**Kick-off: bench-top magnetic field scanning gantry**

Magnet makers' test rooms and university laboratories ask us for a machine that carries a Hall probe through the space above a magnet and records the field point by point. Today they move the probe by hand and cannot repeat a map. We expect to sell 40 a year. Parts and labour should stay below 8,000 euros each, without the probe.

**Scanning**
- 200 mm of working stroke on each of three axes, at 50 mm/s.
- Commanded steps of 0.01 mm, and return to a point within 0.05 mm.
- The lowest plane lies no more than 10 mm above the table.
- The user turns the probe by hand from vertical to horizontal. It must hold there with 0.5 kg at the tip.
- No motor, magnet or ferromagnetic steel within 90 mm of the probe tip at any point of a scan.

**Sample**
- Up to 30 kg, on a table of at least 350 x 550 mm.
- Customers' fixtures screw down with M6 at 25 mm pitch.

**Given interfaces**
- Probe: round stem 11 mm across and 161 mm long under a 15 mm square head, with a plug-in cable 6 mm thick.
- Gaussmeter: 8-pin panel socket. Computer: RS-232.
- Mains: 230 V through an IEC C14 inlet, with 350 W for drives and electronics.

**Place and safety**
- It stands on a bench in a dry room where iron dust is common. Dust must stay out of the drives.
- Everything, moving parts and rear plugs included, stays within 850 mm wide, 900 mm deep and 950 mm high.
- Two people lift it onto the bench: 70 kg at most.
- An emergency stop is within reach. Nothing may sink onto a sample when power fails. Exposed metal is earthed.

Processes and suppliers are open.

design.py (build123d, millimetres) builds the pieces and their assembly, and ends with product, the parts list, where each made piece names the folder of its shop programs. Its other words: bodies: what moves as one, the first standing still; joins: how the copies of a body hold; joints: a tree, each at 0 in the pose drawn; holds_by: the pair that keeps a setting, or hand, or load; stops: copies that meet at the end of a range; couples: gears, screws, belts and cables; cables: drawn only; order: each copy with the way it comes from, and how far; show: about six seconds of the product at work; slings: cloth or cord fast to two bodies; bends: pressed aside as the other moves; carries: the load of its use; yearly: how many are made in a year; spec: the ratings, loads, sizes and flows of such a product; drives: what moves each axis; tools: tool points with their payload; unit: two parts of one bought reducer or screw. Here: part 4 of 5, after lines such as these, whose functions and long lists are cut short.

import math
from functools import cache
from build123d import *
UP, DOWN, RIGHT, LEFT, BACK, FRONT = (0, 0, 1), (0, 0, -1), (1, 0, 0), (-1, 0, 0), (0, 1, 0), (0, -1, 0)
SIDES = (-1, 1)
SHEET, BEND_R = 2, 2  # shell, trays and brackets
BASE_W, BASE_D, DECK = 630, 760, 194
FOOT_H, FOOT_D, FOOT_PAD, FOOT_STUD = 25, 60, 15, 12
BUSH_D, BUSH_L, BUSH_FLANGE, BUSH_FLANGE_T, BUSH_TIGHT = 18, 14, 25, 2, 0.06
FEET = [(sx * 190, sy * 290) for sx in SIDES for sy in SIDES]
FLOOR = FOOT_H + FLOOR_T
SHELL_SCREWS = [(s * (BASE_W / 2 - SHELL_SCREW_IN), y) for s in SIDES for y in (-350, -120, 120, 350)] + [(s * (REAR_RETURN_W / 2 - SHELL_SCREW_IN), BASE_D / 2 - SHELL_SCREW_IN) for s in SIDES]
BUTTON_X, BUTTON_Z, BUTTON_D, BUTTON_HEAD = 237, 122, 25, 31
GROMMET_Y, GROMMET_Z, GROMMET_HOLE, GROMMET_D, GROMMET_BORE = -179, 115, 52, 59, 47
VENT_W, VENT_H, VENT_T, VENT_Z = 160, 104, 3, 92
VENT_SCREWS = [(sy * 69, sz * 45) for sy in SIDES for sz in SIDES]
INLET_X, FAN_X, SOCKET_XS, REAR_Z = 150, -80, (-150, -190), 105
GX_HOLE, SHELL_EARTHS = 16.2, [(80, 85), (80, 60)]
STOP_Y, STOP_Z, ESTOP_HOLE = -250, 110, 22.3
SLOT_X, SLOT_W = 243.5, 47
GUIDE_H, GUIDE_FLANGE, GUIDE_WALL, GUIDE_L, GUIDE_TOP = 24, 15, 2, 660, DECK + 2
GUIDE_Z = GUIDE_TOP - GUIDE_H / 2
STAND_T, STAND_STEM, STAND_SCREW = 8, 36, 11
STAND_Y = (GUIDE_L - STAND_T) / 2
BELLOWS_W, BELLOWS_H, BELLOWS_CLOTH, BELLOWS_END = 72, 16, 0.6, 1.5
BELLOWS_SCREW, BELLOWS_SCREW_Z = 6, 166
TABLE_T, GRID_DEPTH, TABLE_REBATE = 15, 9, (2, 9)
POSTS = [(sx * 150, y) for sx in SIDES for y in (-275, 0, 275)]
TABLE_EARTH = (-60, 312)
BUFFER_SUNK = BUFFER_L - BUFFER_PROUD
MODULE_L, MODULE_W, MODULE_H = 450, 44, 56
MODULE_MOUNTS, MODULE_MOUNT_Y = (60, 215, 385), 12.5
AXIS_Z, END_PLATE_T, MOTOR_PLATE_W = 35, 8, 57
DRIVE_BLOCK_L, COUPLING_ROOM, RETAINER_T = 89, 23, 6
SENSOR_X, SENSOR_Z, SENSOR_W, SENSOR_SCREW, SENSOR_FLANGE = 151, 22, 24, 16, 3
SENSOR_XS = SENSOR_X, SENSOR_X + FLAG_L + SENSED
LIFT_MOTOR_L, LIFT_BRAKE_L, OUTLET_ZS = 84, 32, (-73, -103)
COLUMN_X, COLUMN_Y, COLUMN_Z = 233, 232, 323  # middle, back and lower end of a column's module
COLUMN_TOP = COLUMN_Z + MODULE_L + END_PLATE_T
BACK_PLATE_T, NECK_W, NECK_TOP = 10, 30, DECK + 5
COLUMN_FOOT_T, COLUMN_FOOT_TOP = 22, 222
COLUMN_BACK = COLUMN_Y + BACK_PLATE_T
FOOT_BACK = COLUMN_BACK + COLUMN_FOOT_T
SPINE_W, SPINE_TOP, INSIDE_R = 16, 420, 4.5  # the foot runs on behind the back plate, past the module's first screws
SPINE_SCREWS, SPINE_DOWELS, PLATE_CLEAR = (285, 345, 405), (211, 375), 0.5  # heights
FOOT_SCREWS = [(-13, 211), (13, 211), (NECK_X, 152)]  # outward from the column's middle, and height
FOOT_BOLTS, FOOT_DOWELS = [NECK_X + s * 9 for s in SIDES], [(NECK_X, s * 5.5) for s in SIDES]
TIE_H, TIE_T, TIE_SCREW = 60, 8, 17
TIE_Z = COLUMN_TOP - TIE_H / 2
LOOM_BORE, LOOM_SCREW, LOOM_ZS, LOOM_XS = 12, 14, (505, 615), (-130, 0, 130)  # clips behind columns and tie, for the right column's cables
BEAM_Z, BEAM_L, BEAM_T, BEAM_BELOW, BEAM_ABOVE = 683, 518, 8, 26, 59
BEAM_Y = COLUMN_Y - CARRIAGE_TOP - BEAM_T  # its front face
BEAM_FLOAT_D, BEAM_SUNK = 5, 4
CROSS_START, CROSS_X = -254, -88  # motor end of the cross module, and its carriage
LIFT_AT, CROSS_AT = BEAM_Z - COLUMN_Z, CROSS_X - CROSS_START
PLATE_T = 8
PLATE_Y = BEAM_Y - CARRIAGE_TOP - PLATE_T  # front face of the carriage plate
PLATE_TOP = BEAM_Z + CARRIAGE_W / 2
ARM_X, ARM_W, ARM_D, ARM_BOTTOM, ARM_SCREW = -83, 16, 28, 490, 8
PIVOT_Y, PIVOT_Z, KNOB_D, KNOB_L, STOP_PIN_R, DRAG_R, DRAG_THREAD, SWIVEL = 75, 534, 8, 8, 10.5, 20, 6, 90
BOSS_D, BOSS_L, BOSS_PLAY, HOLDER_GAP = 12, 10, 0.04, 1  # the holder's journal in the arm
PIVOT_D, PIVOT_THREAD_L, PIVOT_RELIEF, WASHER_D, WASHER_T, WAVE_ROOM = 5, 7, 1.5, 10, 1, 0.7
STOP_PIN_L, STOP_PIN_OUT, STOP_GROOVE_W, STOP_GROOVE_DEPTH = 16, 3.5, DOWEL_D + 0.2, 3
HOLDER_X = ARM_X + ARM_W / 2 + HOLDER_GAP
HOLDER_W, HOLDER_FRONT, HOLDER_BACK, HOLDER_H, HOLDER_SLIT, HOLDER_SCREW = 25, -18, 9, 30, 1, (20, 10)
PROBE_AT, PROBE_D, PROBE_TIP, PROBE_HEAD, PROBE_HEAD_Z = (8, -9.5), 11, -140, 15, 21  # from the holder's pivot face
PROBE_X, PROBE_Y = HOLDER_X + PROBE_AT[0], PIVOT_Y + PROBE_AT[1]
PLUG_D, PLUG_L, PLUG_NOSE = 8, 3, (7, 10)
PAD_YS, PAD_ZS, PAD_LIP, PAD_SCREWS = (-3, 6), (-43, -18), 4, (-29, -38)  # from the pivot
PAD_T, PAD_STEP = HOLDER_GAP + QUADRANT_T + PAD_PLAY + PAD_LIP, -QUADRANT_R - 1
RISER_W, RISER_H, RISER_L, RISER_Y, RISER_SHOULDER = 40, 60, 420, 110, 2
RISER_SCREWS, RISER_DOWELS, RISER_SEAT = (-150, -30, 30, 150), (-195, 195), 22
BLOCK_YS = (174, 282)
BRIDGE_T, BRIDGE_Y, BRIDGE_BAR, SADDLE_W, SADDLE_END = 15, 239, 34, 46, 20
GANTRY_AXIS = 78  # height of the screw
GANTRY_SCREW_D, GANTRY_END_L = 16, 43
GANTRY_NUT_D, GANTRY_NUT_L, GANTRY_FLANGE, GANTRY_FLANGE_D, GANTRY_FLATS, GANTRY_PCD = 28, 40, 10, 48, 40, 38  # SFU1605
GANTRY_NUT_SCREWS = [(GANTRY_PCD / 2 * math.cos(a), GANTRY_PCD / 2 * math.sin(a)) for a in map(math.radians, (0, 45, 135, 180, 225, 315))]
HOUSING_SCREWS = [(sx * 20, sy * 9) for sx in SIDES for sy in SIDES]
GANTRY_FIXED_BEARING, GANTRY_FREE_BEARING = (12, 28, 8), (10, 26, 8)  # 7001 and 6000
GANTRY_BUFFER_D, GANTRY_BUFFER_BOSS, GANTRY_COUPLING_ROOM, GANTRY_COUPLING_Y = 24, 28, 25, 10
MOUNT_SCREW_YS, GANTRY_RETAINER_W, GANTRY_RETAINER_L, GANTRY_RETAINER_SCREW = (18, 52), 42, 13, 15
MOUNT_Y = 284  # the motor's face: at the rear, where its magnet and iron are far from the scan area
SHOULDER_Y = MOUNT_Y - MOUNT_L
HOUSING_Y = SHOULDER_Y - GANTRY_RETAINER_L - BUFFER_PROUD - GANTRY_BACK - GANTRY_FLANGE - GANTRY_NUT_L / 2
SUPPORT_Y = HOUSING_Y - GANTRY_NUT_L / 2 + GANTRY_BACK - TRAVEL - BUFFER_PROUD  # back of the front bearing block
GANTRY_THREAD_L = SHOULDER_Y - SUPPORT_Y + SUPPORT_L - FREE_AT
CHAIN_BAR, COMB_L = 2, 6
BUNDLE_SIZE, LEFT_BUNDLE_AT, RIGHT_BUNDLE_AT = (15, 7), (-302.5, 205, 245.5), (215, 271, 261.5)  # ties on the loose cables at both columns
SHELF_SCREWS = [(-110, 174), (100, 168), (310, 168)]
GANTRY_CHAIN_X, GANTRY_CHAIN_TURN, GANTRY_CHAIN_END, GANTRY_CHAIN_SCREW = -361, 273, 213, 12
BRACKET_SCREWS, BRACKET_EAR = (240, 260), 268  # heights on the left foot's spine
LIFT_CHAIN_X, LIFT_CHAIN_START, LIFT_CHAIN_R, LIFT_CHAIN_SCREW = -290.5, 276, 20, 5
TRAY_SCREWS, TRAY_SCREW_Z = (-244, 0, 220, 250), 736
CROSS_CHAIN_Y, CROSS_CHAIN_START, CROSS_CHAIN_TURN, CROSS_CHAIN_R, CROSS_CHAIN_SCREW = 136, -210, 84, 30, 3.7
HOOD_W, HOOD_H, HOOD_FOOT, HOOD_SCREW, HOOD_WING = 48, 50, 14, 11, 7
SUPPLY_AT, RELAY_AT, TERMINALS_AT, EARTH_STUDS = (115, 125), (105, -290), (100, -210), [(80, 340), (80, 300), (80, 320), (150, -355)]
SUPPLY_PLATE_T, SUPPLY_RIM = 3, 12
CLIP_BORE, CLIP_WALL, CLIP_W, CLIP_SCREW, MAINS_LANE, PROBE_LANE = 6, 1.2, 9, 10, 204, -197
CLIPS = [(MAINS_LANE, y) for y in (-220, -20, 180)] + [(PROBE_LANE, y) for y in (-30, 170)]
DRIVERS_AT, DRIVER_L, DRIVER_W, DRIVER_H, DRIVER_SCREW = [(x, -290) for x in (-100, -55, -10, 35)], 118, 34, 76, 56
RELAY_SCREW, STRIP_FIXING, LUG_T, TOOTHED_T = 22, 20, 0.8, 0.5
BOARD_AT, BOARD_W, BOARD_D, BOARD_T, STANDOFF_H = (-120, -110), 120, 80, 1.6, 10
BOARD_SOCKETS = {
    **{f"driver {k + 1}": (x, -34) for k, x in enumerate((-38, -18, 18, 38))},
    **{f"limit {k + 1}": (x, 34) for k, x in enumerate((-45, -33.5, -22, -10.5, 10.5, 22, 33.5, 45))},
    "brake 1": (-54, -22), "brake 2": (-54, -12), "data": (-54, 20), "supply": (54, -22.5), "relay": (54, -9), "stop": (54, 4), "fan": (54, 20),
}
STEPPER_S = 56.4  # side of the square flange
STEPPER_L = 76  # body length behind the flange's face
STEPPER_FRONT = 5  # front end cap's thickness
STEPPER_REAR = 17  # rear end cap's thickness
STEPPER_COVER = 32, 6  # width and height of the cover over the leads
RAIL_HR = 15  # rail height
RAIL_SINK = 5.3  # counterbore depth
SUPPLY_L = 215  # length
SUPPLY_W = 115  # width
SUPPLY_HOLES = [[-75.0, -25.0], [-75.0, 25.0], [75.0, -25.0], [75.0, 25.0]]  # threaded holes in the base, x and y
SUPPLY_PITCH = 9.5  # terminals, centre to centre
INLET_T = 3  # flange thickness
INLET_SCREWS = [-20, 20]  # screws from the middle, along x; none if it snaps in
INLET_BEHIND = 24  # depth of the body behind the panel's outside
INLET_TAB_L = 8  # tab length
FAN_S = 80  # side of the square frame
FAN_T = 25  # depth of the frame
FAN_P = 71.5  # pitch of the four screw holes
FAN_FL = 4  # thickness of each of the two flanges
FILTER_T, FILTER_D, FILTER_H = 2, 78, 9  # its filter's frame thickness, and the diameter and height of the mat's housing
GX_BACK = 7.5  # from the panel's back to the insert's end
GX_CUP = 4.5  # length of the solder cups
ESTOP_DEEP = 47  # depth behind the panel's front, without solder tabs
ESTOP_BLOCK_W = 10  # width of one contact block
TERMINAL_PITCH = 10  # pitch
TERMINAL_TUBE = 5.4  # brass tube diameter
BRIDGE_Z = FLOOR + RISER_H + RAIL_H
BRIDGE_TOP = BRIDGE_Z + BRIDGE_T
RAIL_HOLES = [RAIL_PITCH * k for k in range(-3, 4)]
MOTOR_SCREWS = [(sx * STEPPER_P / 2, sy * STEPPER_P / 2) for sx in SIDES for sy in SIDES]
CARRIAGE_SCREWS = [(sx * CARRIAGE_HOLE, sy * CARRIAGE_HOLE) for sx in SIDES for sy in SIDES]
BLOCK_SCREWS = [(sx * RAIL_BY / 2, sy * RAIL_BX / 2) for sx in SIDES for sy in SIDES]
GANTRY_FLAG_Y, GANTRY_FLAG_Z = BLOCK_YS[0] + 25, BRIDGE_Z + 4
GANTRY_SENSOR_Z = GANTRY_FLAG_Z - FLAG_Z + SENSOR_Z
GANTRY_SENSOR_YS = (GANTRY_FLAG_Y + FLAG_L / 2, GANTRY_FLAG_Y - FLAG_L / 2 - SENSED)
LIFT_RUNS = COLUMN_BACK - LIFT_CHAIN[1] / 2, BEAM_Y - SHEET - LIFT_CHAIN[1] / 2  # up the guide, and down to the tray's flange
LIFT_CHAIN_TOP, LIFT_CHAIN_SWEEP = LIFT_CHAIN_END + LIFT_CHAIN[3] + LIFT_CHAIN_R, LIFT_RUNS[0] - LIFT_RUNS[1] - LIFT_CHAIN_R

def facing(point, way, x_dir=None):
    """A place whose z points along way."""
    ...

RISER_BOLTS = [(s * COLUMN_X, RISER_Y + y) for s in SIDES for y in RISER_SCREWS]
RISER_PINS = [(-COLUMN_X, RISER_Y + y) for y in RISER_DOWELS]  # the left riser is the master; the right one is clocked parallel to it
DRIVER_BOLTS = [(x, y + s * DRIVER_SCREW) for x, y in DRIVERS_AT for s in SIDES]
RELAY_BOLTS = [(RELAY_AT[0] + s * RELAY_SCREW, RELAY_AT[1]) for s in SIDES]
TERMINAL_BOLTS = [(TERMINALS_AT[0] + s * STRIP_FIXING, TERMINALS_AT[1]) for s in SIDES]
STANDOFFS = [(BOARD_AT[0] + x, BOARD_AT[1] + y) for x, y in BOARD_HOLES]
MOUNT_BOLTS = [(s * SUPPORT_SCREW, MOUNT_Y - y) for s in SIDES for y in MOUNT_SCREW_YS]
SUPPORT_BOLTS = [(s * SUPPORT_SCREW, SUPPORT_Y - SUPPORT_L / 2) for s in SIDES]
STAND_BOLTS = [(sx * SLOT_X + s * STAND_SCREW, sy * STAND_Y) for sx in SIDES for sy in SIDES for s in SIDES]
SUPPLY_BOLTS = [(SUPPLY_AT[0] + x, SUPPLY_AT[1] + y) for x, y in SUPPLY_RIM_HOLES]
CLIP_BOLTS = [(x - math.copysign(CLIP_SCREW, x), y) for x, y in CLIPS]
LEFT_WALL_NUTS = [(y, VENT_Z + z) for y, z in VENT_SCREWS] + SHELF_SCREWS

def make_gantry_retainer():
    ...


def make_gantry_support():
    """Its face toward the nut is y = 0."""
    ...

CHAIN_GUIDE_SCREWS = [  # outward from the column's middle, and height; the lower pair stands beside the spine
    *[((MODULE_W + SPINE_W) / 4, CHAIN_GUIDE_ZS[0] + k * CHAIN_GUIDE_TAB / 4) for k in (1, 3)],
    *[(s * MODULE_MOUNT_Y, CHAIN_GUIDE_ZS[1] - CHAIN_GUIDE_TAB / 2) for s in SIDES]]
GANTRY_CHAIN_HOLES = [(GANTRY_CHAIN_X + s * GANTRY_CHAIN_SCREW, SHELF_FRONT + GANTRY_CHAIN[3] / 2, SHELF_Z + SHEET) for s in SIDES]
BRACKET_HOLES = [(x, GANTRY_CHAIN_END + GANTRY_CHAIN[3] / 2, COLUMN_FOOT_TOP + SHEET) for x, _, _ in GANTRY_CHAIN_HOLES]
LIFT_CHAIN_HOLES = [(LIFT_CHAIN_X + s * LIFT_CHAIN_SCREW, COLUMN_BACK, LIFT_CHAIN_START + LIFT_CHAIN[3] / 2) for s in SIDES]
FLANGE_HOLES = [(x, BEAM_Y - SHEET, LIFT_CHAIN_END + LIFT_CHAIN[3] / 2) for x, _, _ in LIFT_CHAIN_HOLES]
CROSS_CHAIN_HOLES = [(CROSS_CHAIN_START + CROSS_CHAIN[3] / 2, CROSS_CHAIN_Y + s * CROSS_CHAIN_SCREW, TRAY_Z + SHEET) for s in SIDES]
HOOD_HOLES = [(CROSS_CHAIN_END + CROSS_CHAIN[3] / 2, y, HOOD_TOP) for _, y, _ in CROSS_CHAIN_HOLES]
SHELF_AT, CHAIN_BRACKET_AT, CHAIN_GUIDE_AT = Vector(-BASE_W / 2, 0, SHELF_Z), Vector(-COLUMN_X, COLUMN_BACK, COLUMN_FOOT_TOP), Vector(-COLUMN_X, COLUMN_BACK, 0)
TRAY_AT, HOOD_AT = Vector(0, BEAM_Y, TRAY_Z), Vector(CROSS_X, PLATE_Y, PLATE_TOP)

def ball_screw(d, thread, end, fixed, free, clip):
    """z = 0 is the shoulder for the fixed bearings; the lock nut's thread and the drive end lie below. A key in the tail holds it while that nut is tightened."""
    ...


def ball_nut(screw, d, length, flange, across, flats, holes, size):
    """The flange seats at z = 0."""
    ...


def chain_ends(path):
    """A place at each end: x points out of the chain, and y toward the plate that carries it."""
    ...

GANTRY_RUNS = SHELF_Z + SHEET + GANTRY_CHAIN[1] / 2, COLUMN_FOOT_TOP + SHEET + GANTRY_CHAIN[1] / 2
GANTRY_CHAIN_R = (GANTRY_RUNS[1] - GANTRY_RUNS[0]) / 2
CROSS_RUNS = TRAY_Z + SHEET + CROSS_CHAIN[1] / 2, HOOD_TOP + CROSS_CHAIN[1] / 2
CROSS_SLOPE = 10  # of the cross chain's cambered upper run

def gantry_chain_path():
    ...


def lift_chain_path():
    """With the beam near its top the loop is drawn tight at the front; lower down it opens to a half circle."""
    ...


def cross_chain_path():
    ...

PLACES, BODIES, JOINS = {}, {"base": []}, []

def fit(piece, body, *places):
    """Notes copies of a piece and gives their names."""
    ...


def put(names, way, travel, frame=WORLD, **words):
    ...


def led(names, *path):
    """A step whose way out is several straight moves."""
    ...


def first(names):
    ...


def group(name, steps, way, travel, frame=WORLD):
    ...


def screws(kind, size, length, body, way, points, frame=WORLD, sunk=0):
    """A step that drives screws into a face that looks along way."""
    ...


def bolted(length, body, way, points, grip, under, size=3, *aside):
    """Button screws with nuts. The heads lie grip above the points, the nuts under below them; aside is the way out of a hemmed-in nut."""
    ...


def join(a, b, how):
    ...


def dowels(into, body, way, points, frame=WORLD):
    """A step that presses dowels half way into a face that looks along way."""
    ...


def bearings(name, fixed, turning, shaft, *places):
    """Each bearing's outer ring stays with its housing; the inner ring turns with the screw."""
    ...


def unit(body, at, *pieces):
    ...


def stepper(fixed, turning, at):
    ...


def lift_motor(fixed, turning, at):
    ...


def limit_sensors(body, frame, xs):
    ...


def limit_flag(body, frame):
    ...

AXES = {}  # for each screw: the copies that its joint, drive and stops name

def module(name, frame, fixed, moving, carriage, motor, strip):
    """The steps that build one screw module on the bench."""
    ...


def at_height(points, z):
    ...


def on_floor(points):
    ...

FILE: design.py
def base_steps():
    """Floor plate, gantry drive, electrics and bridge."""
    turning = "gantry screw"

    def axial(y, way=FRONT):
        return facing((0, y, GANTRY_AXIS), way, LEFT)

    def turned_round(y):
        return Location((0, y, GANTRY_AXIS), (0, 0, 180))

    def right_or_left(s, y):
        return Location((s * COLUMN_X, y, BRIDGE_TOP), (0, 0, 90 - 90 * s))

    nut_face, free = HOUSING_Y + GANTRY_NUT_L / 2, SHOULDER_Y - GANTRY_THREAD_L
    screw, ball_nut = fit("Gantry ball screw", turning, axial(SHOULDER_Y)), fit("Gantry ball nut", "gantry", axial(nut_face))
    housing = fit("Nut housing", "gantry", turned_round(HOUSING_Y))
    holder, support = fit("Gantry retainer", "base", axial(SHOULDER_Y)), fit("Gantry support", "base", turned_round(SUPPORT_Y))
    buffers = fit("Gantry buffer", "base", axial(SUPPORT_Y - BUFFER_SUNK, BACK), axial(SHOULDER_Y - GANTRY_RETAINER_L + BUFFER_SUNK))
    pair = bearings("Bearing 7001", "base", turning, screw, *[axial(SHOULDER_Y + k * GANTRY_FIXED_BEARING[2]) for k in (2, 1)])
    floating = bearings("Bearing 6000", "base", turning, screw, axial(free))
    clutch, drive = fit("Gantry coupling", turning, axial(MOUNT_Y - GANTRY_COUPLING_Y)), stepper("base", turning, axial(MOUNT_Y))
    join(buffers[:1], support, "press"), join(buffers[1:], holder, "press"), join(clutch, screw + drive[-1:], "clamp")
    AXES["gantry"] = dict(screw=screw[0], nut=ball_nut[0], buffers=buffers, ends=ball_nut * 2, motor=[drive[0], drive[-1]], at=[0, 0, GANTRY_AXIS], axis=list(BACK))
    floor, bridge = fit("Floor plate", "base", Pos(0, 0, FOOT_H)), fit("Bridge", "gantry", Pos(0, BRIDGE_Y, BRIDGE_Z))
    bushes = fit("Foot bush", "base", *[Pos(x, y, FOOT_H) for x, y in FEET])
    feet = [fit("Column foot", "gantry", right_or_left(s, COLUMN_BACK + COLUMN_FOOT_T / 2)) for s in SIDES]
    join(bushes, floor, "press")
    rails = [Location((s * COLUMN_X, 0, FLOOR + RISER_H), (0, 0, 90)) for s in SIDES]
    blocks = [fit("Gantry rail block", "gantry", *[rail * Pos(y, 0, 0) for rail in rails]) for y in BLOCK_YS]
    side = Location((-RISER_W / 2 - COLUMN_X, 0, GANTRY_SENSOR_Z), (0, 0, -90))
    return [
        # Posts and stands are screwed on from below while the bare plate stands on edge
        first(floor), put(bushes, DOWN, 20),
        put(fit("Post", "base", *on_floor(POSTS)), UP, 20), screws("sunk", 6, 20, "base", DOWN, at_height(POSTS, FOOT_H)),
        put(fit("Guide stand", "base", *[facing((sx * SLOT_X, sy * STAND_Y, FLOOR), FRONT) for sx in SIDES for sy in SIDES]), UP, 20),
        screws("sunk", 4, 16, "base", DOWN, at_height(STAND_BOLTS, FOOT_H)),
        *[step for k, (x, y) in enumerate(FEET) for step in group(f"foot {k + 1}", [
            first(fit("Levelling foot", "base", Pos(x, y, 0))), put(fit("Thin nut M12", "base", Pos(x, y, FOOT_H - BUSH_FLANGE_T - 6)), UP, 40)], DOWN, 35)],
        dowels(floor, "base", UP, at_height(RISER_PINS, FLOOR)),
        put(fit("Riser", "base", *on_floor([(s * COLUMN_X, RISER_Y) for s in SIDES])), UP, 20),
        screws("cap", 6, 30, "base", UP, at_height(RISER_BOLTS, FLOOR + RISER_SEAT)) | {"travel": 70},
        put(fit("Gantry rail", "base", *[rail * Pos(RISER_Y, 0, 0) for rail in rails]), UP, 20),
        screws("cap", 4, 16, "base", UP, [(s * COLUMN_X, RISER_Y + y, FLOOR + RISER_H + RAIL_HR) for s in SIDES for y in RAIL_HOLES], sunk=RAIL_SINK),
        *[put(names, FRONT, 430) for names in blocks[::-1]],
        *group("gantry drive", [
            first(fit("Gantry mount", "base", turned_round(MOUNT_Y))), *[put(rings, FRONT, 20) for rings in pair], put(holder, FRONT, 10),
            screws("sunk", 4, 12, "base", FRONT, [(sx * GANTRY_RETAINER_SCREW, SHOULDER_Y - RETAINER_T, GANTRY_AXIS + sz * GANTRY_RETAINER_SCREW) for sx in SIDES for sz in SIDES]),
            put(buffers[1:], FRONT, 10),
            *group("gantry nut", [
                first(housing), put(screw + ball_nut, BACK, GANTRY_THREAD_L),
                screws("cap", 5, 20, "gantry", BACK, [(x, nut_face + GANTRY_FLANGE, GANTRY_AXIS + z) for x, z in GANTRY_NUT_SCREWS]),
            ], FRONT, 80),
            # The free bearing is pressed on while the screw's drive end is still bare and can stand on an anvil
            *group("gantry support", [first(support), put(buffers[:1], BACK, 10)], FRONT, 50),
            put(floating[0], FRONT, 20), put(fit("Circlip 10", turning, axial(free - GANTRY_FREE_BEARING[2] - 0.05)), FRONT, 10),
            put(fit("Lock nut M12", turning, axial(SHOULDER_Y + 2 * GANTRY_FIXED_BEARING[2], BACK)), BACK, 60), put(clutch, BACK, 45), put(drive, BACK, 30),
            screws("cap", 5, 12, "base", BACK, [(x, MOUNT_Y + STEPPER_FRONT, GANTRY_AXIS + z) for x, z in MOTOR_SCREWS]),
        ], UP, 170),
        # Each bearing block floats on its screws; they are tightened for good with the bridge run up to it
        screws("cap", 6, 30, "base", UP, at_height(MOUNT_BOLTS + SUPPORT_BOLTS, FLOOR + RISER_SEAT)) | {"travel": 85},
        *limit_sensors("base", side, [-y for y in GANTRY_SENSOR_YS]),
        *electric_steps(),
        *group("bridge", [
            first(bridge), dowels(bridge, "gantry", UP, [(s * (COLUMN_X + x), COLUMN_BACK + COLUMN_FOOT_T / 2 + y, BRIDGE_TOP) for s in SIDES for x, y in FOOT_DOWELS]),
            put(feet[0] + feet[1], UP, 20),
            screws("cap", 6, 20, "gantry", DOWN, [(s * (COLUMN_X + x), COLUMN_BACK + COLUMN_FOOT_T / 2, BRIDGE_Z) for s in SIDES for x in FOOT_BOLTS], sunk=6.5),
            *[dowels(foot, "gantry", FRONT, [(s * COLUMN_X, COLUMN_BACK, z) for z in SPINE_DOWELS]) for s, foot in zip(SIDES, feet)],
            *limit_flag("gantry", Location((-SADDLE_W / 2 - COLUMN_X, GANTRY_FLAG_Y, GANTRY_FLAG_Z), (0, 0, -90))),
        ], UP, 100),
        screws("cap", 4, 12, "gantry", UP, [(s * COLUMN_X + x, at + y, BRIDGE_TOP) for s in SIDES for at in BLOCK_YS for x, y in BLOCK_SCREWS], sunk=7.5),
        screws("cap", 5, 20, "gantry", UP, [(x, HOUSING_Y + y, BRIDGE_TOP) for x, y in HOUSING_SCREWS], sunk=5.5),
        put(fit("Back plate", "gantry", *[right_or_left(s, COLUMN_Y + BACK_PLATE_T / 2) for s in SIDES]), FRONT, 20),
        screws("cap", 5, 20, "gantry", FRONT, [(s * (COLUMN_X + x), COLUMN_Y, z) for s in SIDES for x, z in FOOT_SCREWS]),
        screws("cap", 5, 30, "gantry", BACK, [(s * COLUMN_X, FOOT_BACK, z) for s in SIDES for z in SPINE_SCREWS]),
    ]


def electric_steps():
    return [
        *group("supply", [
            first(fit("Supply plate", "base", *on_floor([SUPPLY_AT]))),
            put(unit("base", Location((*SUPPLY_AT, FLOOR + SUPPLY_PLATE_T), (0, 0, 90)), "Power supply", "Supply terminal cover"), UP, 20),
            screws("sunk", 4, 6, "base", DOWN, [(SUPPLY_AT[0] - y, SUPPLY_AT[1] + x, FLOOR) for x, y in SUPPLY_HOLES]),
        ], UP, 200),
        screws("cap", 4, 10, "base", UP, at_height(SUPPLY_BOLTS, FLOOR + SUPPLY_PLATE_T)),
        put(fit("Cable clip", "base", *[Location((x, y, FLOOR), (0, 0, 180 * (x > 0))) for x, y in CLIPS]), UP, 20), screws("button", 4, 10, "base", UP, at_height(CLIP_BOLTS, FLOOR + 2 * CLIP_WALL)),
        put(fit("Stepper driver", "base", *on_floor(DRIVERS_AT)), UP, 20), screws("cap", 4, 10, "base", UP, at_height(DRIVER_BOLTS, FLOOR + 3)),
        put(fit("Stop relay", "base", *on_floor([RELAY_AT])), UP, 20), screws("cap", 4, 10, "base", UP, at_height(RELAY_BOLTS, FLOOR + 2)),
        put(unit("base", Pos(*TERMINALS_AT, FLOOR), "Terminal strip", "Terminal strip tubes", "Terminal strip screws"), UP, 20),
        screws("cap", 3, 14, "base", UP, at_height(TERMINAL_BOLTS, FLOOR + TERMINAL_TUBE + 2)),
        put(fit("Toothed washer", "base", *on_floor(EARTH_STUDS)), UP, 20), put(fit("Earth lug", "base", *[at * Pos(0, 0, TOOTHED_T) for at in on_floor(EARTH_STUDS)]), UP, 20),
        screws("cap", 4, 8, "base", UP, at_height(EARTH_STUDS, FLOOR + TOOTHED_T + LUG_T)),
        put(fit("Standoff", "base", *on_floor(STANDOFFS)), UP, 20),
        put(fit("Controller board", "base", Pos(*BOARD_AT, FLOOR + STANDOFF_H)), UP, 20),
        screws("button", 3, 6, "base", UP, at_height(STANDOFFS, FLOOR + STANDOFF_H + BOARD_T)),
    ]


STAND_FACE = STAND_Y - STAND_T / 2


def cover_steps():
    """Bellows, shell and table."""
    w, d = BASE_W / 2, BASE_D / 2

    def tabs(y):
        return [(side * SLOT_X + s * BELLOWS_SCREW, y, BELLOWS_SCREW_Z) for side in SIDES for s in SIDES]

    shell = fit("Shell", "base", Pos(0, 0, FLOOR))
    below = fit("Clinch nut M4", "base", *[Pos(x, y, FLOOR + SHEET) for x, y in SHELL_SCREWS])
    beside = fit("Clinch nut M4", "base", *[facing((SHEET - w, y, z), RIGHT) for y, z in LEFT_WALL_NUTS])
    grommet = fit("Grommet", "base", facing((-w, GROMMET_Y, GROMMET_Z), LEFT))
    join(below + beside, shell, "press"), join(grommet, shell, "snap")
    button, stop = facing((BUTTON_X, -d, BUTTON_Z), FRONT), facing((w, STOP_Y, STOP_Z), RIGHT)
    sockets = [facing((x, d - SHEET, REAR_Z), BACK) for x in SOCKET_XS]
    earths, table_earth = [facing((x, d - SHEET, z), FRONT) for x, z in SHELL_EARTHS], facing((*TABLE_EARTH, DECK - TABLE_T), DOWN)
    kinds = "Data socket", "Socket"
    units = [unit("base", at, f"{kind} shell", f"{kind} insert", f"{kind} pins") for kind, at in zip(kinds, sockets)]
    for body, insert, pins in units:
        join([insert], [body, pins], "press")
    behind_feet = screws("button", 4, 8, "gantry", BACK, tabs(FOOT_BACK + BELLOWS_END))["put"]
    return [
        put(fit("Front bellows", "base", *[Pos(s * SLOT_X, -STAND_FACE, BELLOWS_SCREW_Z) for s in SIDES]), UP, 40),
        put(fit("Rear bellows", "base", *[Pos(s * SLOT_X, FOOT_BACK, BELLOWS_SCREW_Z) for s in SIDES]), UP, 70),
        screws("button", 4, 8, "base", BACK, tabs(BELLOWS_END - STAND_FACE)), screws("button", 4, 8, "gantry", FRONT, tabs(COLUMN_Y - BELLOWS_END)),
        led(behind_feet[:2], (0, 10, 0), (-80, 0, 0)), led(behind_feet[2:], (0, 10, 0), (80, 0, 0)), screws("button", 4, 8, "base", FRONT, tabs(STAND_FACE - BELLOWS_END)),
        *[step for s in SIDES for step in (
            put(fit("Bellows guide", "base", *[facing((side * SLOT_X + s * (SLOT_W / 2 + GUIDE_FLANGE), 0, GUIDE_Z), (-s, 0, 0)) for side in SIDES]), (s, 0, 0), 20),
            screws("button", 3, 8, "base", (s, 0, 0), [(side * SLOT_X + s * (SLOT_W / 2 + GUIDE_FLANGE), sy * STAND_Y, GUIDE_Z) for side in SIDES for sy in SIDES]))],
        *group("shell", [
            first(shell), *[led([name], (0, 0, 5), (-0.2 * x, -0.2 * y, 0), (0, 0, -30)) for name, (x, y) in zip(below, SHELL_SCREWS)],
            led(beside, (70, 0, 0), (0, 0, -170)), put(grommet, LEFT, 10),
            put(fit("Vent panel", "base", facing((-w, 0, VENT_Z), LEFT)), LEFT, 10),
            put(fit("Toothed washer", "base", *[facing((-w - VENT_T, y, VENT_Z + z), LEFT) for y, z in VENT_SCREWS]), LEFT, 10),
            screws("button", 4, 8, "base", LEFT, [(-w - VENT_T - TOOTHED_T, y, VENT_Z + z) for y, z in VENT_SCREWS]),
            put(fit("Power button", "base", button), FRONT, 40), put(fit("Power button nut", "base", button * Pos(0, 0, -SHEET - 3)), BACK, 40),
            put(unit("base", stop, "Stop button body", "Stop button head"), RIGHT, 30), put(fit("Stop button nut", "base", stop), LEFT, 20),
            put(unit("base", facing((INLET_X, d, REAR_Z), BACK, LEFT), "Mains inlet", "Mains rocker"), BACK, 40),
            screws("sunk", 3, 10, "base", BACK, [(INLET_X + x, d + INLET_T + 0.16, REAR_Z) for x in INLET_SCREWS]),
            put(fit("Nut M3", "base", *[facing((INLET_X + x, d - SHEET, REAR_Z), FRONT) for x in INLET_SCREWS]), FRONT, 10),
            put(unit("base", facing((FAN_X, d - SHEET - FAN_T, REAR_Z), BACK, LEFT), "Fan frame", "Fan rotor"), FRONT, 20),  # blows in, toward its struts
            put(fit("Fan filter", "base", facing((FAN_X, d, REAR_Z), BACK)), BACK, 10),
            *[step for s in SIDES for step in bolted(12, "base", BACK, [(FAN_X + s * FAN_P / 2, d, REAR_Z + k * FAN_P / 2) for k in SIDES], FILTER_T, SHEET + FAN_FL, 4, (s * 20, 0, 0), (0, -30, 0), (0, 0, -150))],
            screws("button", 4, 10, "base", BACK, [(x, d, z) for x, z in SHELL_EARTHS]),
            *[put(fit(piece, "base", *[at * Pos(0, 0, z) for at in earths]), FRONT, 10) for piece, z in (("Toothed washer", 0), ("Earth lug", TOOTHED_T), ("Nut M4", TOOTHED_T + LUG_T))],
            *[led(names, (0, -50, 0), (0, 0, -120)) for names in units], *[put(fit(f"{kind} nut", "base", at), BACK, 15) for kind, at in zip(kinds, sockets)],
        ], UP, COLUMN_TOP),
        screws("sunk", 4, 14, "base", DOWN, at_height(SHELL_SCREWS, FOOT_H)),
        led(fit("Stop button contacts", "base", stop), (-102, 0, 0), (0, 0, 150)),
        *group("table", [
            first(fit("Table", "base", Pos(0, 0, DECK - TABLE_T))),
            put(fit("Toothed washer", "base", table_earth), DOWN, 10), put(fit("Earth lug", "base", table_earth * Pos(0, 0, TOOTHED_T)), DOWN, 10),
            screws("cap", 4, 8, "base", DOWN, [(*TABLE_EARTH, DECK - TABLE_T - TOOTHED_T - LUG_T)]),
        ], UP, 30),
        screws("cap", 6, 20, "base", UP, at_height(POSTS, DECK), sunk=6.5),
    ]


def gantry_steps():
    """Columns, beam, arm and probe."""
    columns = {name: facing((s * COLUMN_X, COLUMN_Y, COLUMN_Z), FRONT, UP) for name, s in (("left lift", -1), ("right lift", 1))}
    left, boss = ARM_X - ARM_W / 2, facing((HOLDER_X - BOSS_L, PIVOT_Y, PIVOT_Z), LEFT)
    arm, pin = fit("Arm", "carriage", Pos(ARM_X, PIVOT_Y, PIVOT_Z)), fit("Stop pin", "carriage", facing((left + ARM_W + STOP_PIN_OUT, PIVOT_Y, PIVOT_Z - STOP_PIN_R), LEFT))
    holder, probe = fit("Probe holder", "probe", Pos(HOLDER_X, PIVOT_Y, PIVOT_Z)), fit("Hall probe", "probe", Pos(PROBE_X, PROBE_Y, PIVOT_Z))
    knob, plug = fit("Pivot knob", "probe", boss), fit("Probe plug", "probe", Pos(PROBE_X, PROBE_Y, PIVOT_Z + PROBE_HEAD_Z + PROBE_HEAD))
    join(pin, arm, "press"), join(probe, holder, "clamp"), join(knob, holder, "glue")
    return [
        *[step for name, frame in columns.items() for step in group(name, module(name, frame, "gantry", "beam", LIFT_AT, lift_motor, "Lift strip"), FRONT, 60)],
        screws("cap", 4, 16, "gantry", BACK, [(side * COLUMN_X + s * MODULE_MOUNT_Y, COLUMN_BACK, COLUMN_Z + x) for side in SIDES for s in SIDES for x in MODULE_MOUNTS]),
        put(fit("Tie", "gantry", facing((0, COLUMN_BACK, TIE_Z), BACK)), BACK, 20),
        screws("cap", 5, 16, "gantry", BACK, [(sx * COLUMN_X, COLUMN_BACK + TIE_T, TIE_Z + s * TIE_SCREW) for sx in SIDES for s in SIDES]),
        put(fit("Beam", "beam", facing((0, BEAM_Y + BEAM_T, BEAM_Z), FRONT)), FRONT, 20),
        screws("sunk", 4, 14, "beam", FRONT, [(x - COLUMN_X, BEAM_Y, BEAM_Z + z) for x, z in CARRIAGE_SCREWS]),
        screws("cap", 4, 10, "beam", FRONT, [(x + COLUMN_X, BEAM_Y, BEAM_Z + z) for x, z in CARRIAGE_SCREWS], sunk=BEAM_SUNK),
        *group("cross", module("cross", facing((CROSS_START, BEAM_Y, BEAM_Z), FRONT), "beam", "carriage", CROSS_AT, stepper, "Cross strip"), FRONT, 60),
        screws("cap", 4, 14, "beam", BACK, [(CROSS_START + x, BEAM_Y + BEAM_T, BEAM_Z + s * MODULE_MOUNT_Y) for x in MODULE_MOUNTS for s in SIDES]),
        put(fit("Chain tray", "beam", Pos(TRAY_AT)), FRONT, 60), screws("button", 4, 10, "beam", FRONT, [(x, BEAM_Y - SHEET, TRAY_SCREW_Z) for x in TRAY_SCREWS]),
        *group("arm", [
            first(arm), put(pin, RIGHT, 22), put(fit("Carriage plate", "carriage", facing((CROSS_X, PLATE_Y + PLATE_T, BEAM_Z), FRONT)), BACK, 10),
            screws("sunk", 5, 20, "carriage", BACK, [(ARM_X, PLATE_Y + PLATE_T, BEAM_Z + s * ARM_SCREW) for s in SIDES]),
            put(fit("Nylon washer", "carriage", boss), RIGHT, 15), put(holder, RIGHT, 15),
            put(fit("Wave washer", "carriage", facing((left + WAVE_ROOM - 0.1, PIVOT_Y, PIVOT_Z), LEFT)), LEFT, 10),
            put(knob, LEFT, 20),
            put(fit("Drag pad", "carriage", Pos(left + ARM_W, PIVOT_Y, PIVOT_Z)), RIGHT, 15),
            screws("cap", 3, 16, "carriage", RIGHT, [(left + ARM_W + PAD_T, PIVOT_Y + sum(PAD_YS) / 2, PIVOT_Z + z) for z in PAD_SCREWS]),
            put(fit("Drag screw", "carriage", facing((HOLDER_X, PIVOT_Y, PIVOT_Z - DRAG_R), LEFT)), LEFT, 20),
            put(probe + plug, UP, 165), screws("cap", 3, 16, "probe", FRONT, [(HOLDER_X + HOLDER_SCREW[0], PIVOT_Y + HOLDER_FRONT, PIVOT_Z + s * HOLDER_SCREW[1]) for s in SIDES]),
        ], FRONT, 30),
        screws("sunk", 4, 14, "carriage", FRONT, [(CROSS_X + x, PLATE_Y, BEAM_Z + z) for x, z in CARRIAGE_SCREWS]),
        put(fit("Carriage bracket", "carriage", Pos(HOOD_AT)), UP, 20),
        screws("button", 3, 8, "carriage", UP, [(CROSS_X + s * HOOD_SCREW, PLATE_Y + PLATE_T / 2, PLATE_TOP + SHEET) for s in SIDES]),
    ]

def chain_steps():
    def chain(piece, fixed, moving, place, path, ends):
        return [{"put": fit(piece, fixed, place), "in_place": "threaded"},
                *[step for body, (way, holes, *aside) in zip((fixed, moving), ends) for step in bolted(8, body, way, holes, CHAIN_BAR, SHEET, 3, *aside)],
                *[{"put": fit(f"{piece} tie", body, place * end), "in_place": "tied"} for body, end in zip((fixed, moving), chain_ends(path))]]

    clips = [facing((s * COLUMN_X, COLUMN_BACK, z), BACK, (s, 0, 0)) for s in SIDES for z in LOOM_ZS] + [facing((x, COLUMN_BACK + TIE_T, TIE_Z), BACK, UP) for x in LOOM_XS]
    return [
        put(fit("Chain shelf", "base", Pos(SHELF_AT)), LEFT, 20),
        put(fit("Toothed washer", "base", *[facing((-BASE_W / 2 - SHEET, y, z), LEFT) for y, z in SHELF_SCREWS]), LEFT, 10),
        screws("button", 4, 8, "base", LEFT, [(-BASE_W / 2 - SHEET - TOOTHED_T, y, z) for y, z in SHELF_SCREWS]),
        put(fit("Chain guide", "gantry", Pos(CHAIN_GUIDE_AT)), BACK, 30), screws("button", 4, 10, "gantry", BACK, [(-x - COLUMN_X, COLUMN_BACK + SHEET, z) for x, z in CHAIN_GUIDE_SCREWS]),
        put(fit("Chain bracket", "gantry", Pos(CHAIN_BRACKET_AT)), BACK, 70), screws("button", 4, 10, "gantry", BACK, [(-COLUMN_X, FOOT_BACK + SHEET, z) for z in BRACKET_SCREWS]),
        put(fit("Loom clip", "gantry", *clips), BACK, 20), screws("button", 4, 10, "gantry", BACK, [(at * Pos(LOOM_SCREW, 0, 2 * CLIP_WALL)).position for at in clips]),
        *chain("Gantry chain", "base", "gantry", facing((GANTRY_CHAIN_X, 0, 0), RIGHT), gantry_chain_path(), ((UP, GANTRY_CHAIN_HOLES), (UP, BRACKET_HOLES))),
        *chain("Lift chain", "gantry", "beam", facing((LIFT_CHAIN_X, 0, 0), RIGHT), lift_chain_path(), ((FRONT, LIFT_CHAIN_HOLES), (FRONT, FLANGE_HOLES))),
        *chain("Cross chain", "beam", "carriage", facing((0, CROSS_CHAIN_Y, 0), FRONT), cross_chain_path(), ((UP, CROSS_CHAIN_HOLES, (0, -90, 0)), (UP, HOOD_HOLES))),
        {"put": fit("Bundle tie", "gantry", facing(LEFT_BUNDLE_AT, (1, 3, 0), (-3, 1, 0)), facing(RIGHT_BUNDLE_AT, LEFT, UP)), "in_place": "tied"},
    ]


ORDER = base_steps() + cover_steps() + gantry_steps() + chain_steps()


# Cables. Their crimps and plug shells are not drawn


def cable(d, colour="black", **runs):
    """Corners by body. Each is rounded to four diameters, or to the radius that follows its coordinates."""
    bodies, corners, radii = zip(*[(body, Vector(*c[:3]), c[3] if len(c) > 3 else 4 * d) for body, run in runs.items() for c in run])
    legs = [b - a for a, b in zip(corners, corners[1:])]
    ways = [leg.normalized() for leg in legs]
    halves = [0, *[math.tan(math.radians(a.get_angle(b)) / 2) for a, b in zip(ways, ways[1:])], 0]
    through = [(bodies[0], corners[0], ways[0])]
    for k in range(1, len(legs)):
        before, after, half = ways[k - 1], ways[k], halves[k]
        if half < 0.001:
            through.append((bodies[k], corners[k], after))
            continue
        radius = min(radii[k], *[max(leg.length / (half + halves[j]), (leg.length - radii[j] * halves[j]) / half) for leg, j in ((legs[k - 1], k - 1), (legs[k], k + 1))])
        middle = corners[k] + (after - before).normalized() * radius * (math.hypot(1, half) - 1)
        arc = [(corners[k] - before * radius * half, before), (middle, (before + after).normalized()), (corners[k] + after * radius * half, after)]
        through += [(bodies[k], point, way) for point, way in (arc if half > 0.5 else arc[::2])]
    through.append((bodies[-1], corners[-1], ways[-1]))
    through = [now for now, then in zip(through, through[1:]) if (then[1] - now[1]).length > 1] + through[-1:]
    return {"d": d, "finish": f"{colour} rubber", "through": [[body, [round(v, 2) for v in point], [round(v, 3) for v in way]] for body, point, way in through]}


PROBE_CABLE, MOTOR_CABLE, ENCODER_CABLE, SIGNAL_CABLE, SENSOR_CABLE, MAINS_WIRE, POWER_WIRE, THIN_WIRE = 6, 5.5, 4.5, 4, 3, 2.5, 3, 1.6
PLUG_TOP, BOARD_TOP, LANE_Z = FLOOR + DRIVER_H + 9, FLOOR + STANDOFF_H + BOARD_T, FLOOR + 6
DRIVER_X = {axis: x - 4 for axis, (x, _) in zip(("cross", "left lift", "right lift", "gantry"), DRIVERS_AT)}
SUPPLY_PLUG, MOTOR_PLUG, ENCODER_PLUG, STEP_PLUG = (DRIVERS_AT[0][1] + y for y in (-42, -24, 3, 34))
SUPPLY_END, TERMINAL_Z, CLIP_Z = SUPPLY_AT[1] + SUPPLY_L / 2, FLOOR + SUPPLY_PLATE_T + 18.5, FLOOR + CLIP_BORE / 2 + CLIP_WALL


def from_driver(axis, y, rise):
    return [(DRIVER_X[axis], y, PLUG_TOP), (DRIVER_X[axis], y, rise)]


def from_board(socket, rise, shift=0):
    x, y = BOARD_AT[0] + BOARD_SOCKETS[socket][0], BOARD_AT[1] + BOARD_SOCKETS[socket][1] + shift
    return [(x, y, BOARD_TOP), (x, y, rise)]


def from_supply(terminal, y):
    """Terminals 0 to 8 are L, N, earth, three times 0 V and three times +24 V."""
    x = SUPPLY_AT[0] + SUPPLY_W / 2 - 3 - (terminal + 0.5) * SUPPLY_PITCH
    return [(x, SUPPLY_END - 3, TERMINAL_Z), (x, SUPPLY_END + y, TERMINAL_Z)]


def from_strip(pole, side, y):
    x, z = TERMINALS_AT[0] + (pole - 2.5) * TERMINAL_PITCH, FLOOR + 1.2 + TERMINAL_TUBE / 2
    return [(x, TERMINALS_AT[1] + side * 5, z), (x, TERMINALS_AT[1] + side * y, z)]


def from_relay(sx, sy, rise):
    x, y = RELAY_AT[0] + sx * 10, RELAY_AT[1] + sy * 7
    return [(x, y, FLOOR + 36), (x, y, rise)]


def from_stop(pole, side):
    return [(BASE_W / 2 - ESTOP_DEEP + 8, STOP_Y + pole * ESTOP_BLOCK_W / 2, STOP_Z + side * z) for z in (14, 35)]


def from_inlet(x, z, y):
    return [(INLET_X + x, BASE_D / 2 - INLET_BEHIND - INLET_TAB_L + 1, REAR_Z + z), (INLET_X + x, y, REAR_Z + z)]


def from_button(side):
    return [(BUTTON_X + side * 5.5, y - BASE_D / 2, BUTTON_Z) for y in (32, 44)] + [(BUTTON_X + side * 5.5, 44 - BASE_D / 2, 90 - side * 8)]


def from_socket(x, y):
    return [(x, BASE_D / 2 - SHEET - GX_BACK - GX_CUP, REAR_Z), (x, y, REAR_Z)]


def from_lug(at, z=FLOOR + 3):
    return [(at[0] + x, at[1], z) for x in (17, 40)]


def from_shell_lug(k, reach):
    return [(SHELL_EARTHS[k][0] + x, BASE_D / 2 - SHEET - 3, SHELL_EARTHS[k][1]) for x in (17, reach)]


def to_gantry(d, lane, layer, inside, gantry, **beyond):
    """Out through the grommet, and through the gantry chain in a lane of its own."""
    x, y, z, radius = GANTRY_CHAIN_X + lane, GROMMET_Y + lane, GROMMET_Z + 1.5 * layer + 10 * math.cos(lane / 12), GANTRY_CHAIN_R - layer
    low, high, bend = GANTRY_RUNS[0] + layer, GANTRY_RUNS[1] - layer, GANTRY_CHAIN_TURN + radius
    return cable(d, base=[*inside, (-250, y, GROMMET_Z + 1.5 * layer), (-322, y, z), (x, y + 8, low), (x, 40, low)], gantry=[(x, bend, low, radius), (x, bend, high, radius), (x, GANTRY_CHAIN_END - COMB_L / 2, high), (x, 176 + lane, high), *gantry], **beyond)


def to_beam(d, lane, layer, lift_lane, inside, beam, **beyond):
    """On through the lift chain."""
    x, back, front, top = LIFT_CHAIN_X + lift_lane, LIFT_RUNS[0] - layer, LIFT_RUNS[1] + layer, LIFT_CHAIN_TOP - layer
    return to_gantry(d, lane, layer, inside, [(x - 20, 184 + lane, 241 - 2 * layer), tuple(Vector(LEFT_BUNDLE_AT) + (lift_lane + 3, 0, -layer)), (x, back, 250), (x, back, 500)],
                     beam=[(x, back, top, LIFT_CHAIN_SWEEP - layer), (x, front, top, LIFT_CHAIN_R - layer), *beam], **beyond)


def behind_left_column(lane, row, behind):
    """From the gantry chain's end under the chain guide, and up beside the spine in two rows."""
    x, y, z = -COLUMN_X - SPINE_W / 2 - 4.5 - 5 * row, COLUMN_BACK + 13 + behind, 239 + 5 * row
    return [(-322, 192 + lane, 240), (-309, y, z), (x, y, z), (x, y, SPINE_TOP)]


def over_the_tie(aside, behind):
    """In the loom clips: up the left column, along the tie and down the right one. aside: toward the outside of that arch."""
    y = COLUMN_BACK + CLIP_WALL + LOOM_BORE / 2 + behind
    up = [(-COLUMN_X - aside, y, SPINE_TOP + 40), (-COLUMN_X - aside, y, LOOM_ZS[1] + 25), (-COLUMN_X - aside, y + TIE_T, TIE_Z - 70), (-COLUMN_X + 60, y + TIE_T, TIE_Z + aside)]
    return up + [(-x, y, z) for x, y, z in up[::-1]]


def to_right_motor(lane, aside, behind, above):
    """Over the tie, and round the back of the right spine into the tie there."""
    x, y, (tie_x, tie_y, z) = COLUMN_X + SPINE_W / 2 + 6.5 + aside, COLUMN_BACK + 13 + behind, RIGHT_BUNDLE_AT
    return [*behind_left_column(lane, 0, aside), *over_the_tie(aside, behind), (x, y, SPINE_TOP), (x, y, z + 55), (x + 4, tie_y, z + above), (tie_x, tie_y, z + above), (tie_x - 26, tie_y, z + above)]


def behind_motor(lane, layer, shift=0):
    """From the lift chain's end down behind the cross motor."""
    return [(LIFT_CHAIN_X + lane, LIFT_RUNS[1] + layer, 722), (LIFT_CHAIN_X + lane + shift, BEHIND_MOTOR, 710)]


def column_sensor(side, k):
    """Up the column to sensor k."""
    x, z = side * COLUMN_X + MODULE_W / 2 + 3 + 5 * k, COLUMN_Z + SENSOR_XS[k]
    return [(x, COLUMN_Y + 4, z), (x, COLUMN_Y - SENSOR_Z + 6, z)]


def round_right_column(k):
    """Out of the loom to sensor k."""
    (x, _, z), sensor = column_sensor(1, k)
    return [(COLUMN_X - 15 * k, COLUMN_BACK + 4 + 15 * k, z + 25 * k), (x + 3, COLUMN_BACK + 8 + 6 * k, z), sensor]


def to_outlet(side, k, *corners):
    return [*corners, (side * COLUMN_X - STEPPER_S / 2 - 6, COLUMN_Y - AXIS_Z, COLUMN_Z - END_PLATE_T + OUTLET_ZS[k] + 7)]


def motor_lead(axis, y):
    return [*from_driver(axis, MOTOR_PLUG, 170), (DRIVER_X[axis], y, 170)]


def encoder_lead(axis, y):
    return [*from_driver(axis, ENCODER_PLUG, 156), (DRIVER_X[axis], y, 156)]


def sensor_lead(k):
    return [*from_board(f"limit {k + 1}", 72 + 4 * k), (-190, -150, 80 + 4 * k)]


CROSS_BEND, CROSS_SENSOR_Z = CROSS_CHAIN_TURN + CROSS_CHAIN_R, BEAM_Z - MODULE_W / 2 - 10
CROSS_CREST = CROSS_RUNS[0] + CROSS_CHAIN_R * (1 + math.tan(math.radians(45 + CROSS_SLOPE / 2)))
CROSS_LEVEL_AT = CROSS_BEND - (CROSS_CREST - CROSS_RUNS[1]) / math.tan(math.radians(CROSS_SLOPE))
BEHIND_MOTOR = BEAM_Y - 3.5
LEAD_BACK, LEAD_OUT = STEPPER_L - STEPPER_REAR + 2, (STEPPER_S + STEPPER_COVER[1]) / 2  # where a stepper's cable enters its cover

# Rails
#   230 V, 3.4 A at most, 1 mm2: inlet with its T 4 A fuse and two-pole switch, front button in the live core, supply
#   earth, 1 mm2: from the inlet to a stud of its own on the shell; on to the floor plate, and from there to supply, table and front button.
#     Each stud's seat is masked from paint and anodising, and has a toothed washer
#     Vent panel and chain shelf are bonded by toothed washers under their screws, the bellows guides through their stands, the rear sockets through their flanges; these seats are masked too
#   24 V, 14.6 A, limited by the supply: one branch to the controller board (1 mm2, JST VH, fuse 2 A), one through the stop relay (30 A) to the four drivers
#   24 V stop loop, 0.5 A, 0.33 mm2: through the stop button's first contact to the relay's coil and both brakes, so the button cuts the drives and the brakes close.
#     It also precharges the drivers through 15 ohms (1.6 A), so that the relay closes on 2 V; the board reads their rail, and does not enable them if the relay has welded.
#     A resettable 0.3 A fuse in series guards that resistor against a short on the rail
#   drivers' enable line, 30 mA: through the stop button's second contact, so the button releases the motors even with a welded relay
#   5 V, 0.15 A: converter on the board, for the controller and the drivers' inputs; each driver feeds its encoder
# Loads
#   gantry and cross motor, 2.8 A: drivers 4 and 1 (4.2 A), motor cable 4 x 0.5 mm2
#   left and right lift motor, 2.8 A: drivers 2 and 3, motor cable; encoder and brake share a cable to the driver's encoder plug,
#     from which the brake cores run on to the board's brake outputs
#   eight limit sensors: board inputs limit 1 to 8 (cross, left lift, right lift, gantry), a sensor cable each
#   stop button, relay coil, fan, data socket: board sockets of those names
#   Hall probe: a plug on its head, and a screened cable through all three chains to the 8-pin rear socket for the gaussmeter
#   All cables in the chains are of the high-flex grade for small radii
CABLES = [
    to_beam(PROBE_CABLE, -16.5, 0, 1.5, [*from_socket(SOCKET_XS[1], 335), (-175, 325, CLIP_Z), (-175, 265, CLIP_Z), (PROBE_LANE, 200, CLIP_Z), (PROBE_LANE, -150, CLIP_Z), (-200, GROMMET_Y - 16.5, 105)],
            [(LIFT_CHAIN_X + 1.5, LIFT_RUNS[1], 713, 18.5), (-257, LIFT_RUNS[1], 720), (-232, CROSS_CHAIN_Y, CROSS_RUNS[0]), (0, CROSS_CHAIN_Y, CROSS_RUNS[0]), (CROSS_BEND, CROSS_CHAIN_Y, CROSS_RUNS[0], CROSS_CHAIN_R), (CROSS_BEND, CROSS_CHAIN_Y, CROSS_CREST, CROSS_CHAIN_R)],
            carriage=[(CROSS_LEVEL_AT, CROSS_CHAIN_Y, CROSS_RUNS[1], 100), (-100, CROSS_CHAIN_Y, CROSS_RUNS[1]), (-117, 106, 806), (-86, 63, 772, 50), (-79, 54, 700, 200), (-72, 55, 630, 200)],
            probe=[(PROBE_X, PROBE_Y, PIVOT_Z + 60), (PROBE_X, PROBE_Y, PIVOT_Z + PROBE_HEAD_Z + PROBE_HEAD + PLUG_L - 1)]),
    to_beam(MOTOR_CABLE, -10.3, 0, -7.2, motor_lead("cross", -215), [*behind_motor(-7.2, 0), *[(x, BEAM_Y - AXIS_Z + LEAD_OUT, BEAM_Z) for x in (LIFT_CHAIN_X - 7.2, CROSS_START - END_PLATE_T - LEAD_BACK)]]),
    to_beam(SENSOR_CABLE, -5.5, -1.7, -3, sensor_lead(0), [*behind_motor(-3, -1.7), (-293, BEHIND_MOTOR, 652), (-235, 146, 644), (-170, 141, 644, 200), (-130, 139, CROSS_SENSOR_Z), (CROSS_START + SENSOR_XS[0] - SENSOR_W / 2 + 1, 139, CROSS_SENSOR_Z)]),
    to_beam(SENSOR_CABLE, -5.5, 1.7, -3, sensor_lead(1), [*behind_motor(-3, 1.7, 4), (-289, 158, 650), (-245, 158, 650), (-225, 158, 659), (208, 158, 659), (208, 138, 652), (170, 139, 646, 100), (140, 139, CROSS_SENSOR_Z), (CROSS_START + SENSOR_XS[1] + SENSOR_W / 2 - 1, 139, CROSS_SENSOR_Z)]),
    to_gantry(MOTOR_CABLE, -0.7, 0, motor_lead("left lift", -205), to_outlet(-1, 0, (-318, 178, 232), (-267, 197, 302))),
    to_gantry(ENCODER_CABLE, 10.8, -2.7, encoder_lead("left lift", -185), to_outlet(-1, 1, (-315, 188, 228), (-292, 197, 254))),
    to_gantry(MOTOR_CABLE, 5.3, 0, motor_lead("right lift", -195), to_outlet(1, 0, *to_right_motor(0, -2.6, 0, 4.5), (199, 197, 273))),
    to_gantry(ENCODER_CABLE, 10.8, 2.7, encoder_lead("right lift", -175), to_outlet(1, 1, *to_right_motor(7, 3.1, 0, -5), (185, 211, 249))),
    *[to_gantry(SENSOR_CABLE, 15 + 3.2 * k, -2, sensor_lead(2 + k), [*behind_left_column(3 * k, 1, 5 - 3.3 * k), (-208 + 5 * k, COLUMN_BACK + 15, SPINE_TOP + 20), (-208 + 5 * k, COLUMN_Y + 4, SPINE_TOP + 36), *column_sensor(-1, k)]) for k in (0, 1)],
    *[to_gantry(SENSOR_CABLE, 15 + 3.2 * k, 2, sensor_lead(4 + k), [*behind_left_column(-6 - 4 * k, 1, 3.3 * k - 5), *over_the_tie(0.7, 7.6 * k - 3.8)[:7 - 2 * k], *round_right_column(k)]) for k in (0, 1)],
    cable(MOTOR_CABLE, base=[*motor_lead("gantry", -225), (-37, -150, LANE_Z), (-37, MOUNT_Y - 20, LANE_Z), (-45, MOUNT_Y + 10, GANTRY_AXIS + LEAD_OUT + 8), *[(0, MOUNT_Y + y, GANTRY_AXIS + LEAD_OUT) for y in (25, LEAD_BACK)]]),
    *[cable(SENSOR_CABLE, base=[*from_board(f"limit {7 + k}", 66), (-150, -52 - 4 * k, 56), (-205, -115, 54 + 4 * k), (-266 + 4 * k, -120 + 4 * k, 54), (-266 + 4 * k, y, 54), (-262, y, GANTRY_SENSOR_Z - 5)])
      for k, y in enumerate(GANTRY_SENSOR_YS)],
    *[cable(SIGNAL_CABLE, base=[*from_driver(axis, STEP_PLUG, 138), *from_board(f"driver {k + 1}", 112 - 6 * k)[::-1]]) for k, axis in enumerate(DRIVER_X)],
    *[cable(SENSOR_CABLE, base=[*from_driver(axis, ENCODER_PLUG + 7, 147), (DRIVER_X[axis] - 8, -215, 147), *from_board(f"brake {k + 1}", 72 + 6 * k)[::-1]]) for k, axis in enumerate(("left lift", "right lift"))],
    cable(ENCODER_CABLE, base=[*from_socket(SOCKET_XS[0], 335), (-120, 320, LANE_Z), (-120, -20, LANE_Z), (-150, -55, 85), *from_board("data", 90)[::-1]]),
    cable(SENSOR_CABLE, base=[*[(FAN_X, BASE_D / 2 - SHEET - FAN_T + 2, z) for z in (REAR_Z - FAN_S / 2, 45)], (-48, 340, LANE_Z), (-48, -60, LANE_Z), (-48, -85, 72), *from_board("fan", 72)[::-1]]),
    *[cable(THIN_WIRE, "yellow", base=[*from_stop(pole, s), (200, -150 + pin, 116), (-40, -106 + pin, 116), *from_board("stop", 90, pin)[::-1]]) for pole in SIDES for s in SIDES for pin in [2.5 * pole + 1.25 * s]],
    *[cable(THIN_WIRE, "white", base=[*from_relay(s, -1, 110), (66, -205 + 2 * s, 112), (-40, -120 + 2 * s, 112), *from_board("relay", 85, 1.25 * s)[::-1]]) for s in SIDES],
    *[cable(MAINS_WIRE, colour, base=[*from_inlet(x, -15.5, 332), *from_inlet(x * 4 / 7, 10.5, 332)[::-1]]) for x, colour in ((-7, "brown"), (7, "blue"))],
    cable(MAINS_WIRE, "brown", base=[*from_inlet(-4, 17.5, 318), (MAINS_LANE + 1.5, 312, CLIP_Z), (MAINS_LANE + 1.5, -336, CLIP_Z), *from_button(1)[::-1]]),
    cable(MAINS_WIRE, "brown", base=[*from_button(-1), (MAINS_LANE - 1.5, -328, CLIP_Z), (MAINS_LANE - 1.5, SUPPLY_END + 15, CLIP_Z), (185, SUPPLY_END + 15, TERMINAL_Z), *from_supply(0, 15)[::-1]]),
    cable(MAINS_WIRE, "blue", base=[*from_inlet(4, 17.5, 325), (178, 285, 100), (160, SUPPLY_END + 15, 85), *from_supply(1, 15)[::-1]]),
    cable(MAINS_WIRE, "green", base=[*from_inlet(0, -11.5, 322), (112, 322, SHELL_EARTHS[0][1]), *from_shell_lug(0, 32)[::-1]]),
    cable(MAINS_WIRE, "green", base=[*from_shell_lug(1, 40), *from_lug(EARTH_STUDS[0])[::-1]]),
    cable(MAINS_WIRE, "green", base=[*from_lug(EARTH_STUDS[1]), (122, 270, 75), (140, SUPPLY_END + 15, 78), *from_supply(2, 15)[::-1]]),
    cable(MAINS_WIRE, "green", base=[*from_lug(EARTH_STUDS[2]), (122, 305, 130), (60, 290, 110), *from_lug(TABLE_EARTH, DECK - TABLE_T - 3)[::-1]]),
    cable(MAINS_WIRE, "green", base=[*from_lug(EARTH_STUDS[3]), (BUTTON_X, -355, 55), *[(BUTTON_X, y - BASE_D / 2, BUTTON_Z - z) for y, z in ((44, 42), (44, 7), (32, 7))]]),
    *[cable(POWER_WIRE, colour, base=[*from_supply(terminal, 27 - 3 * lane), (36 + 4 * lane, SUPPLY_END + 27 - 3 * lane, LANE_Z + 3 * lane), (36 + 4 * lane, TERMINALS_AT[1] + 40 + 6 * lane, LANE_Z + 3 * lane), (*from_strip(pole, 1, 38 + 6 * lane)[1][:2], LANE_Z + lane), *from_strip(pole, 1, 12)[::-1]])
      for lane, (terminal, pole, colour) in enumerate(((3, 0, "black"), (4, 2, "black"), (5, 3, "black"), (6, 1, "red")))],
    cable(POWER_WIRE + 0.5, "red", base=[*from_supply(7, 14), (53, SUPPLY_END + 14, TERMINAL_Z), (53, -190, TERMINAL_Z), (75, -245, 95), *from_relay(-1, 1, 95)[::-1]]),
    *[cable(POWER_WIRE, "red", base=[*from_relay(1, 1, 88 + 5 * k), (135 + 5 * k, TERMINALS_AT[1] + 20, 80), *from_strip(4 + k, 1, 35)[::-1]]) for k in (0, 1)],
    *[cable(MAINS_WIRE, colour, base=[*from_strip(pole, -1, 22), (58 + 3 * k, TERMINALS_AT[1] - 22, 60 + 4 * k), (40, -200 - 3 * k, LANE_Z + 14), (-44 - 4 * k, -200 - 3 * k, LANE_Z + 14), (-48 - 4 * k, -165, 80), *from_board("supply", 80, 4 * k - 4)[::-1]])
      for k, (pole, colour) in enumerate(((1, "red"), (0, "black"), (4, "orange")))],
    *[cable(MAINS_WIRE, colour, base=[*from_strip(first + k // 2, -1, 24), (54 + 2 * first + 3 * k, TERMINALS_AT[1] - 50, LANE_Z + 3 * k), (54 + 2 * first + 3 * k, -355 - first, LANE_Z + 3 * k), (DRIVER_X[axis], -355 - first, LANE_Z + 3 * k),
                                      (DRIVER_X[axis], -355 - first, 130 + 2 * first), *from_driver(axis, SUPPLY_PLUG + 2 * first - 6, 130 + 2 * first)[::-1]])
      for k, axis in enumerate(DRIVER_X) for first, colour in ((2, "black"), (4, "red"))],
]


def copies(name, piece):
    return [place * piece for place in PLACES[name]]


if __name__ == "__main__":
    assembly = Compound(children=[
        *copies("Gantry ball screw", ball_screw(GANTRY_SCREW_D, GANTRY_THREAD_L, GANTRY_END_L, GANTRY_FIXED_BEARING, GANTRY_FREE_BEARING, 1)),  # Gantry ball screw
        *copies("Gantry ball nut", ball_nut(GANTRY_SCREW_D, GANTRY_NUT_D, GANTRY_NUT_L, GANTRY_FLANGE, GANTRY_FLANGE_D, GANTRY_FLATS, GANTRY_NUT_SCREWS, 5)),  # Gantry ball nut
        *copies("Gantry retainer", make_gantry_retainer()),  # Gantry retainer
        *copies("Gantry support", make_gantry_support()),  # Gantry support
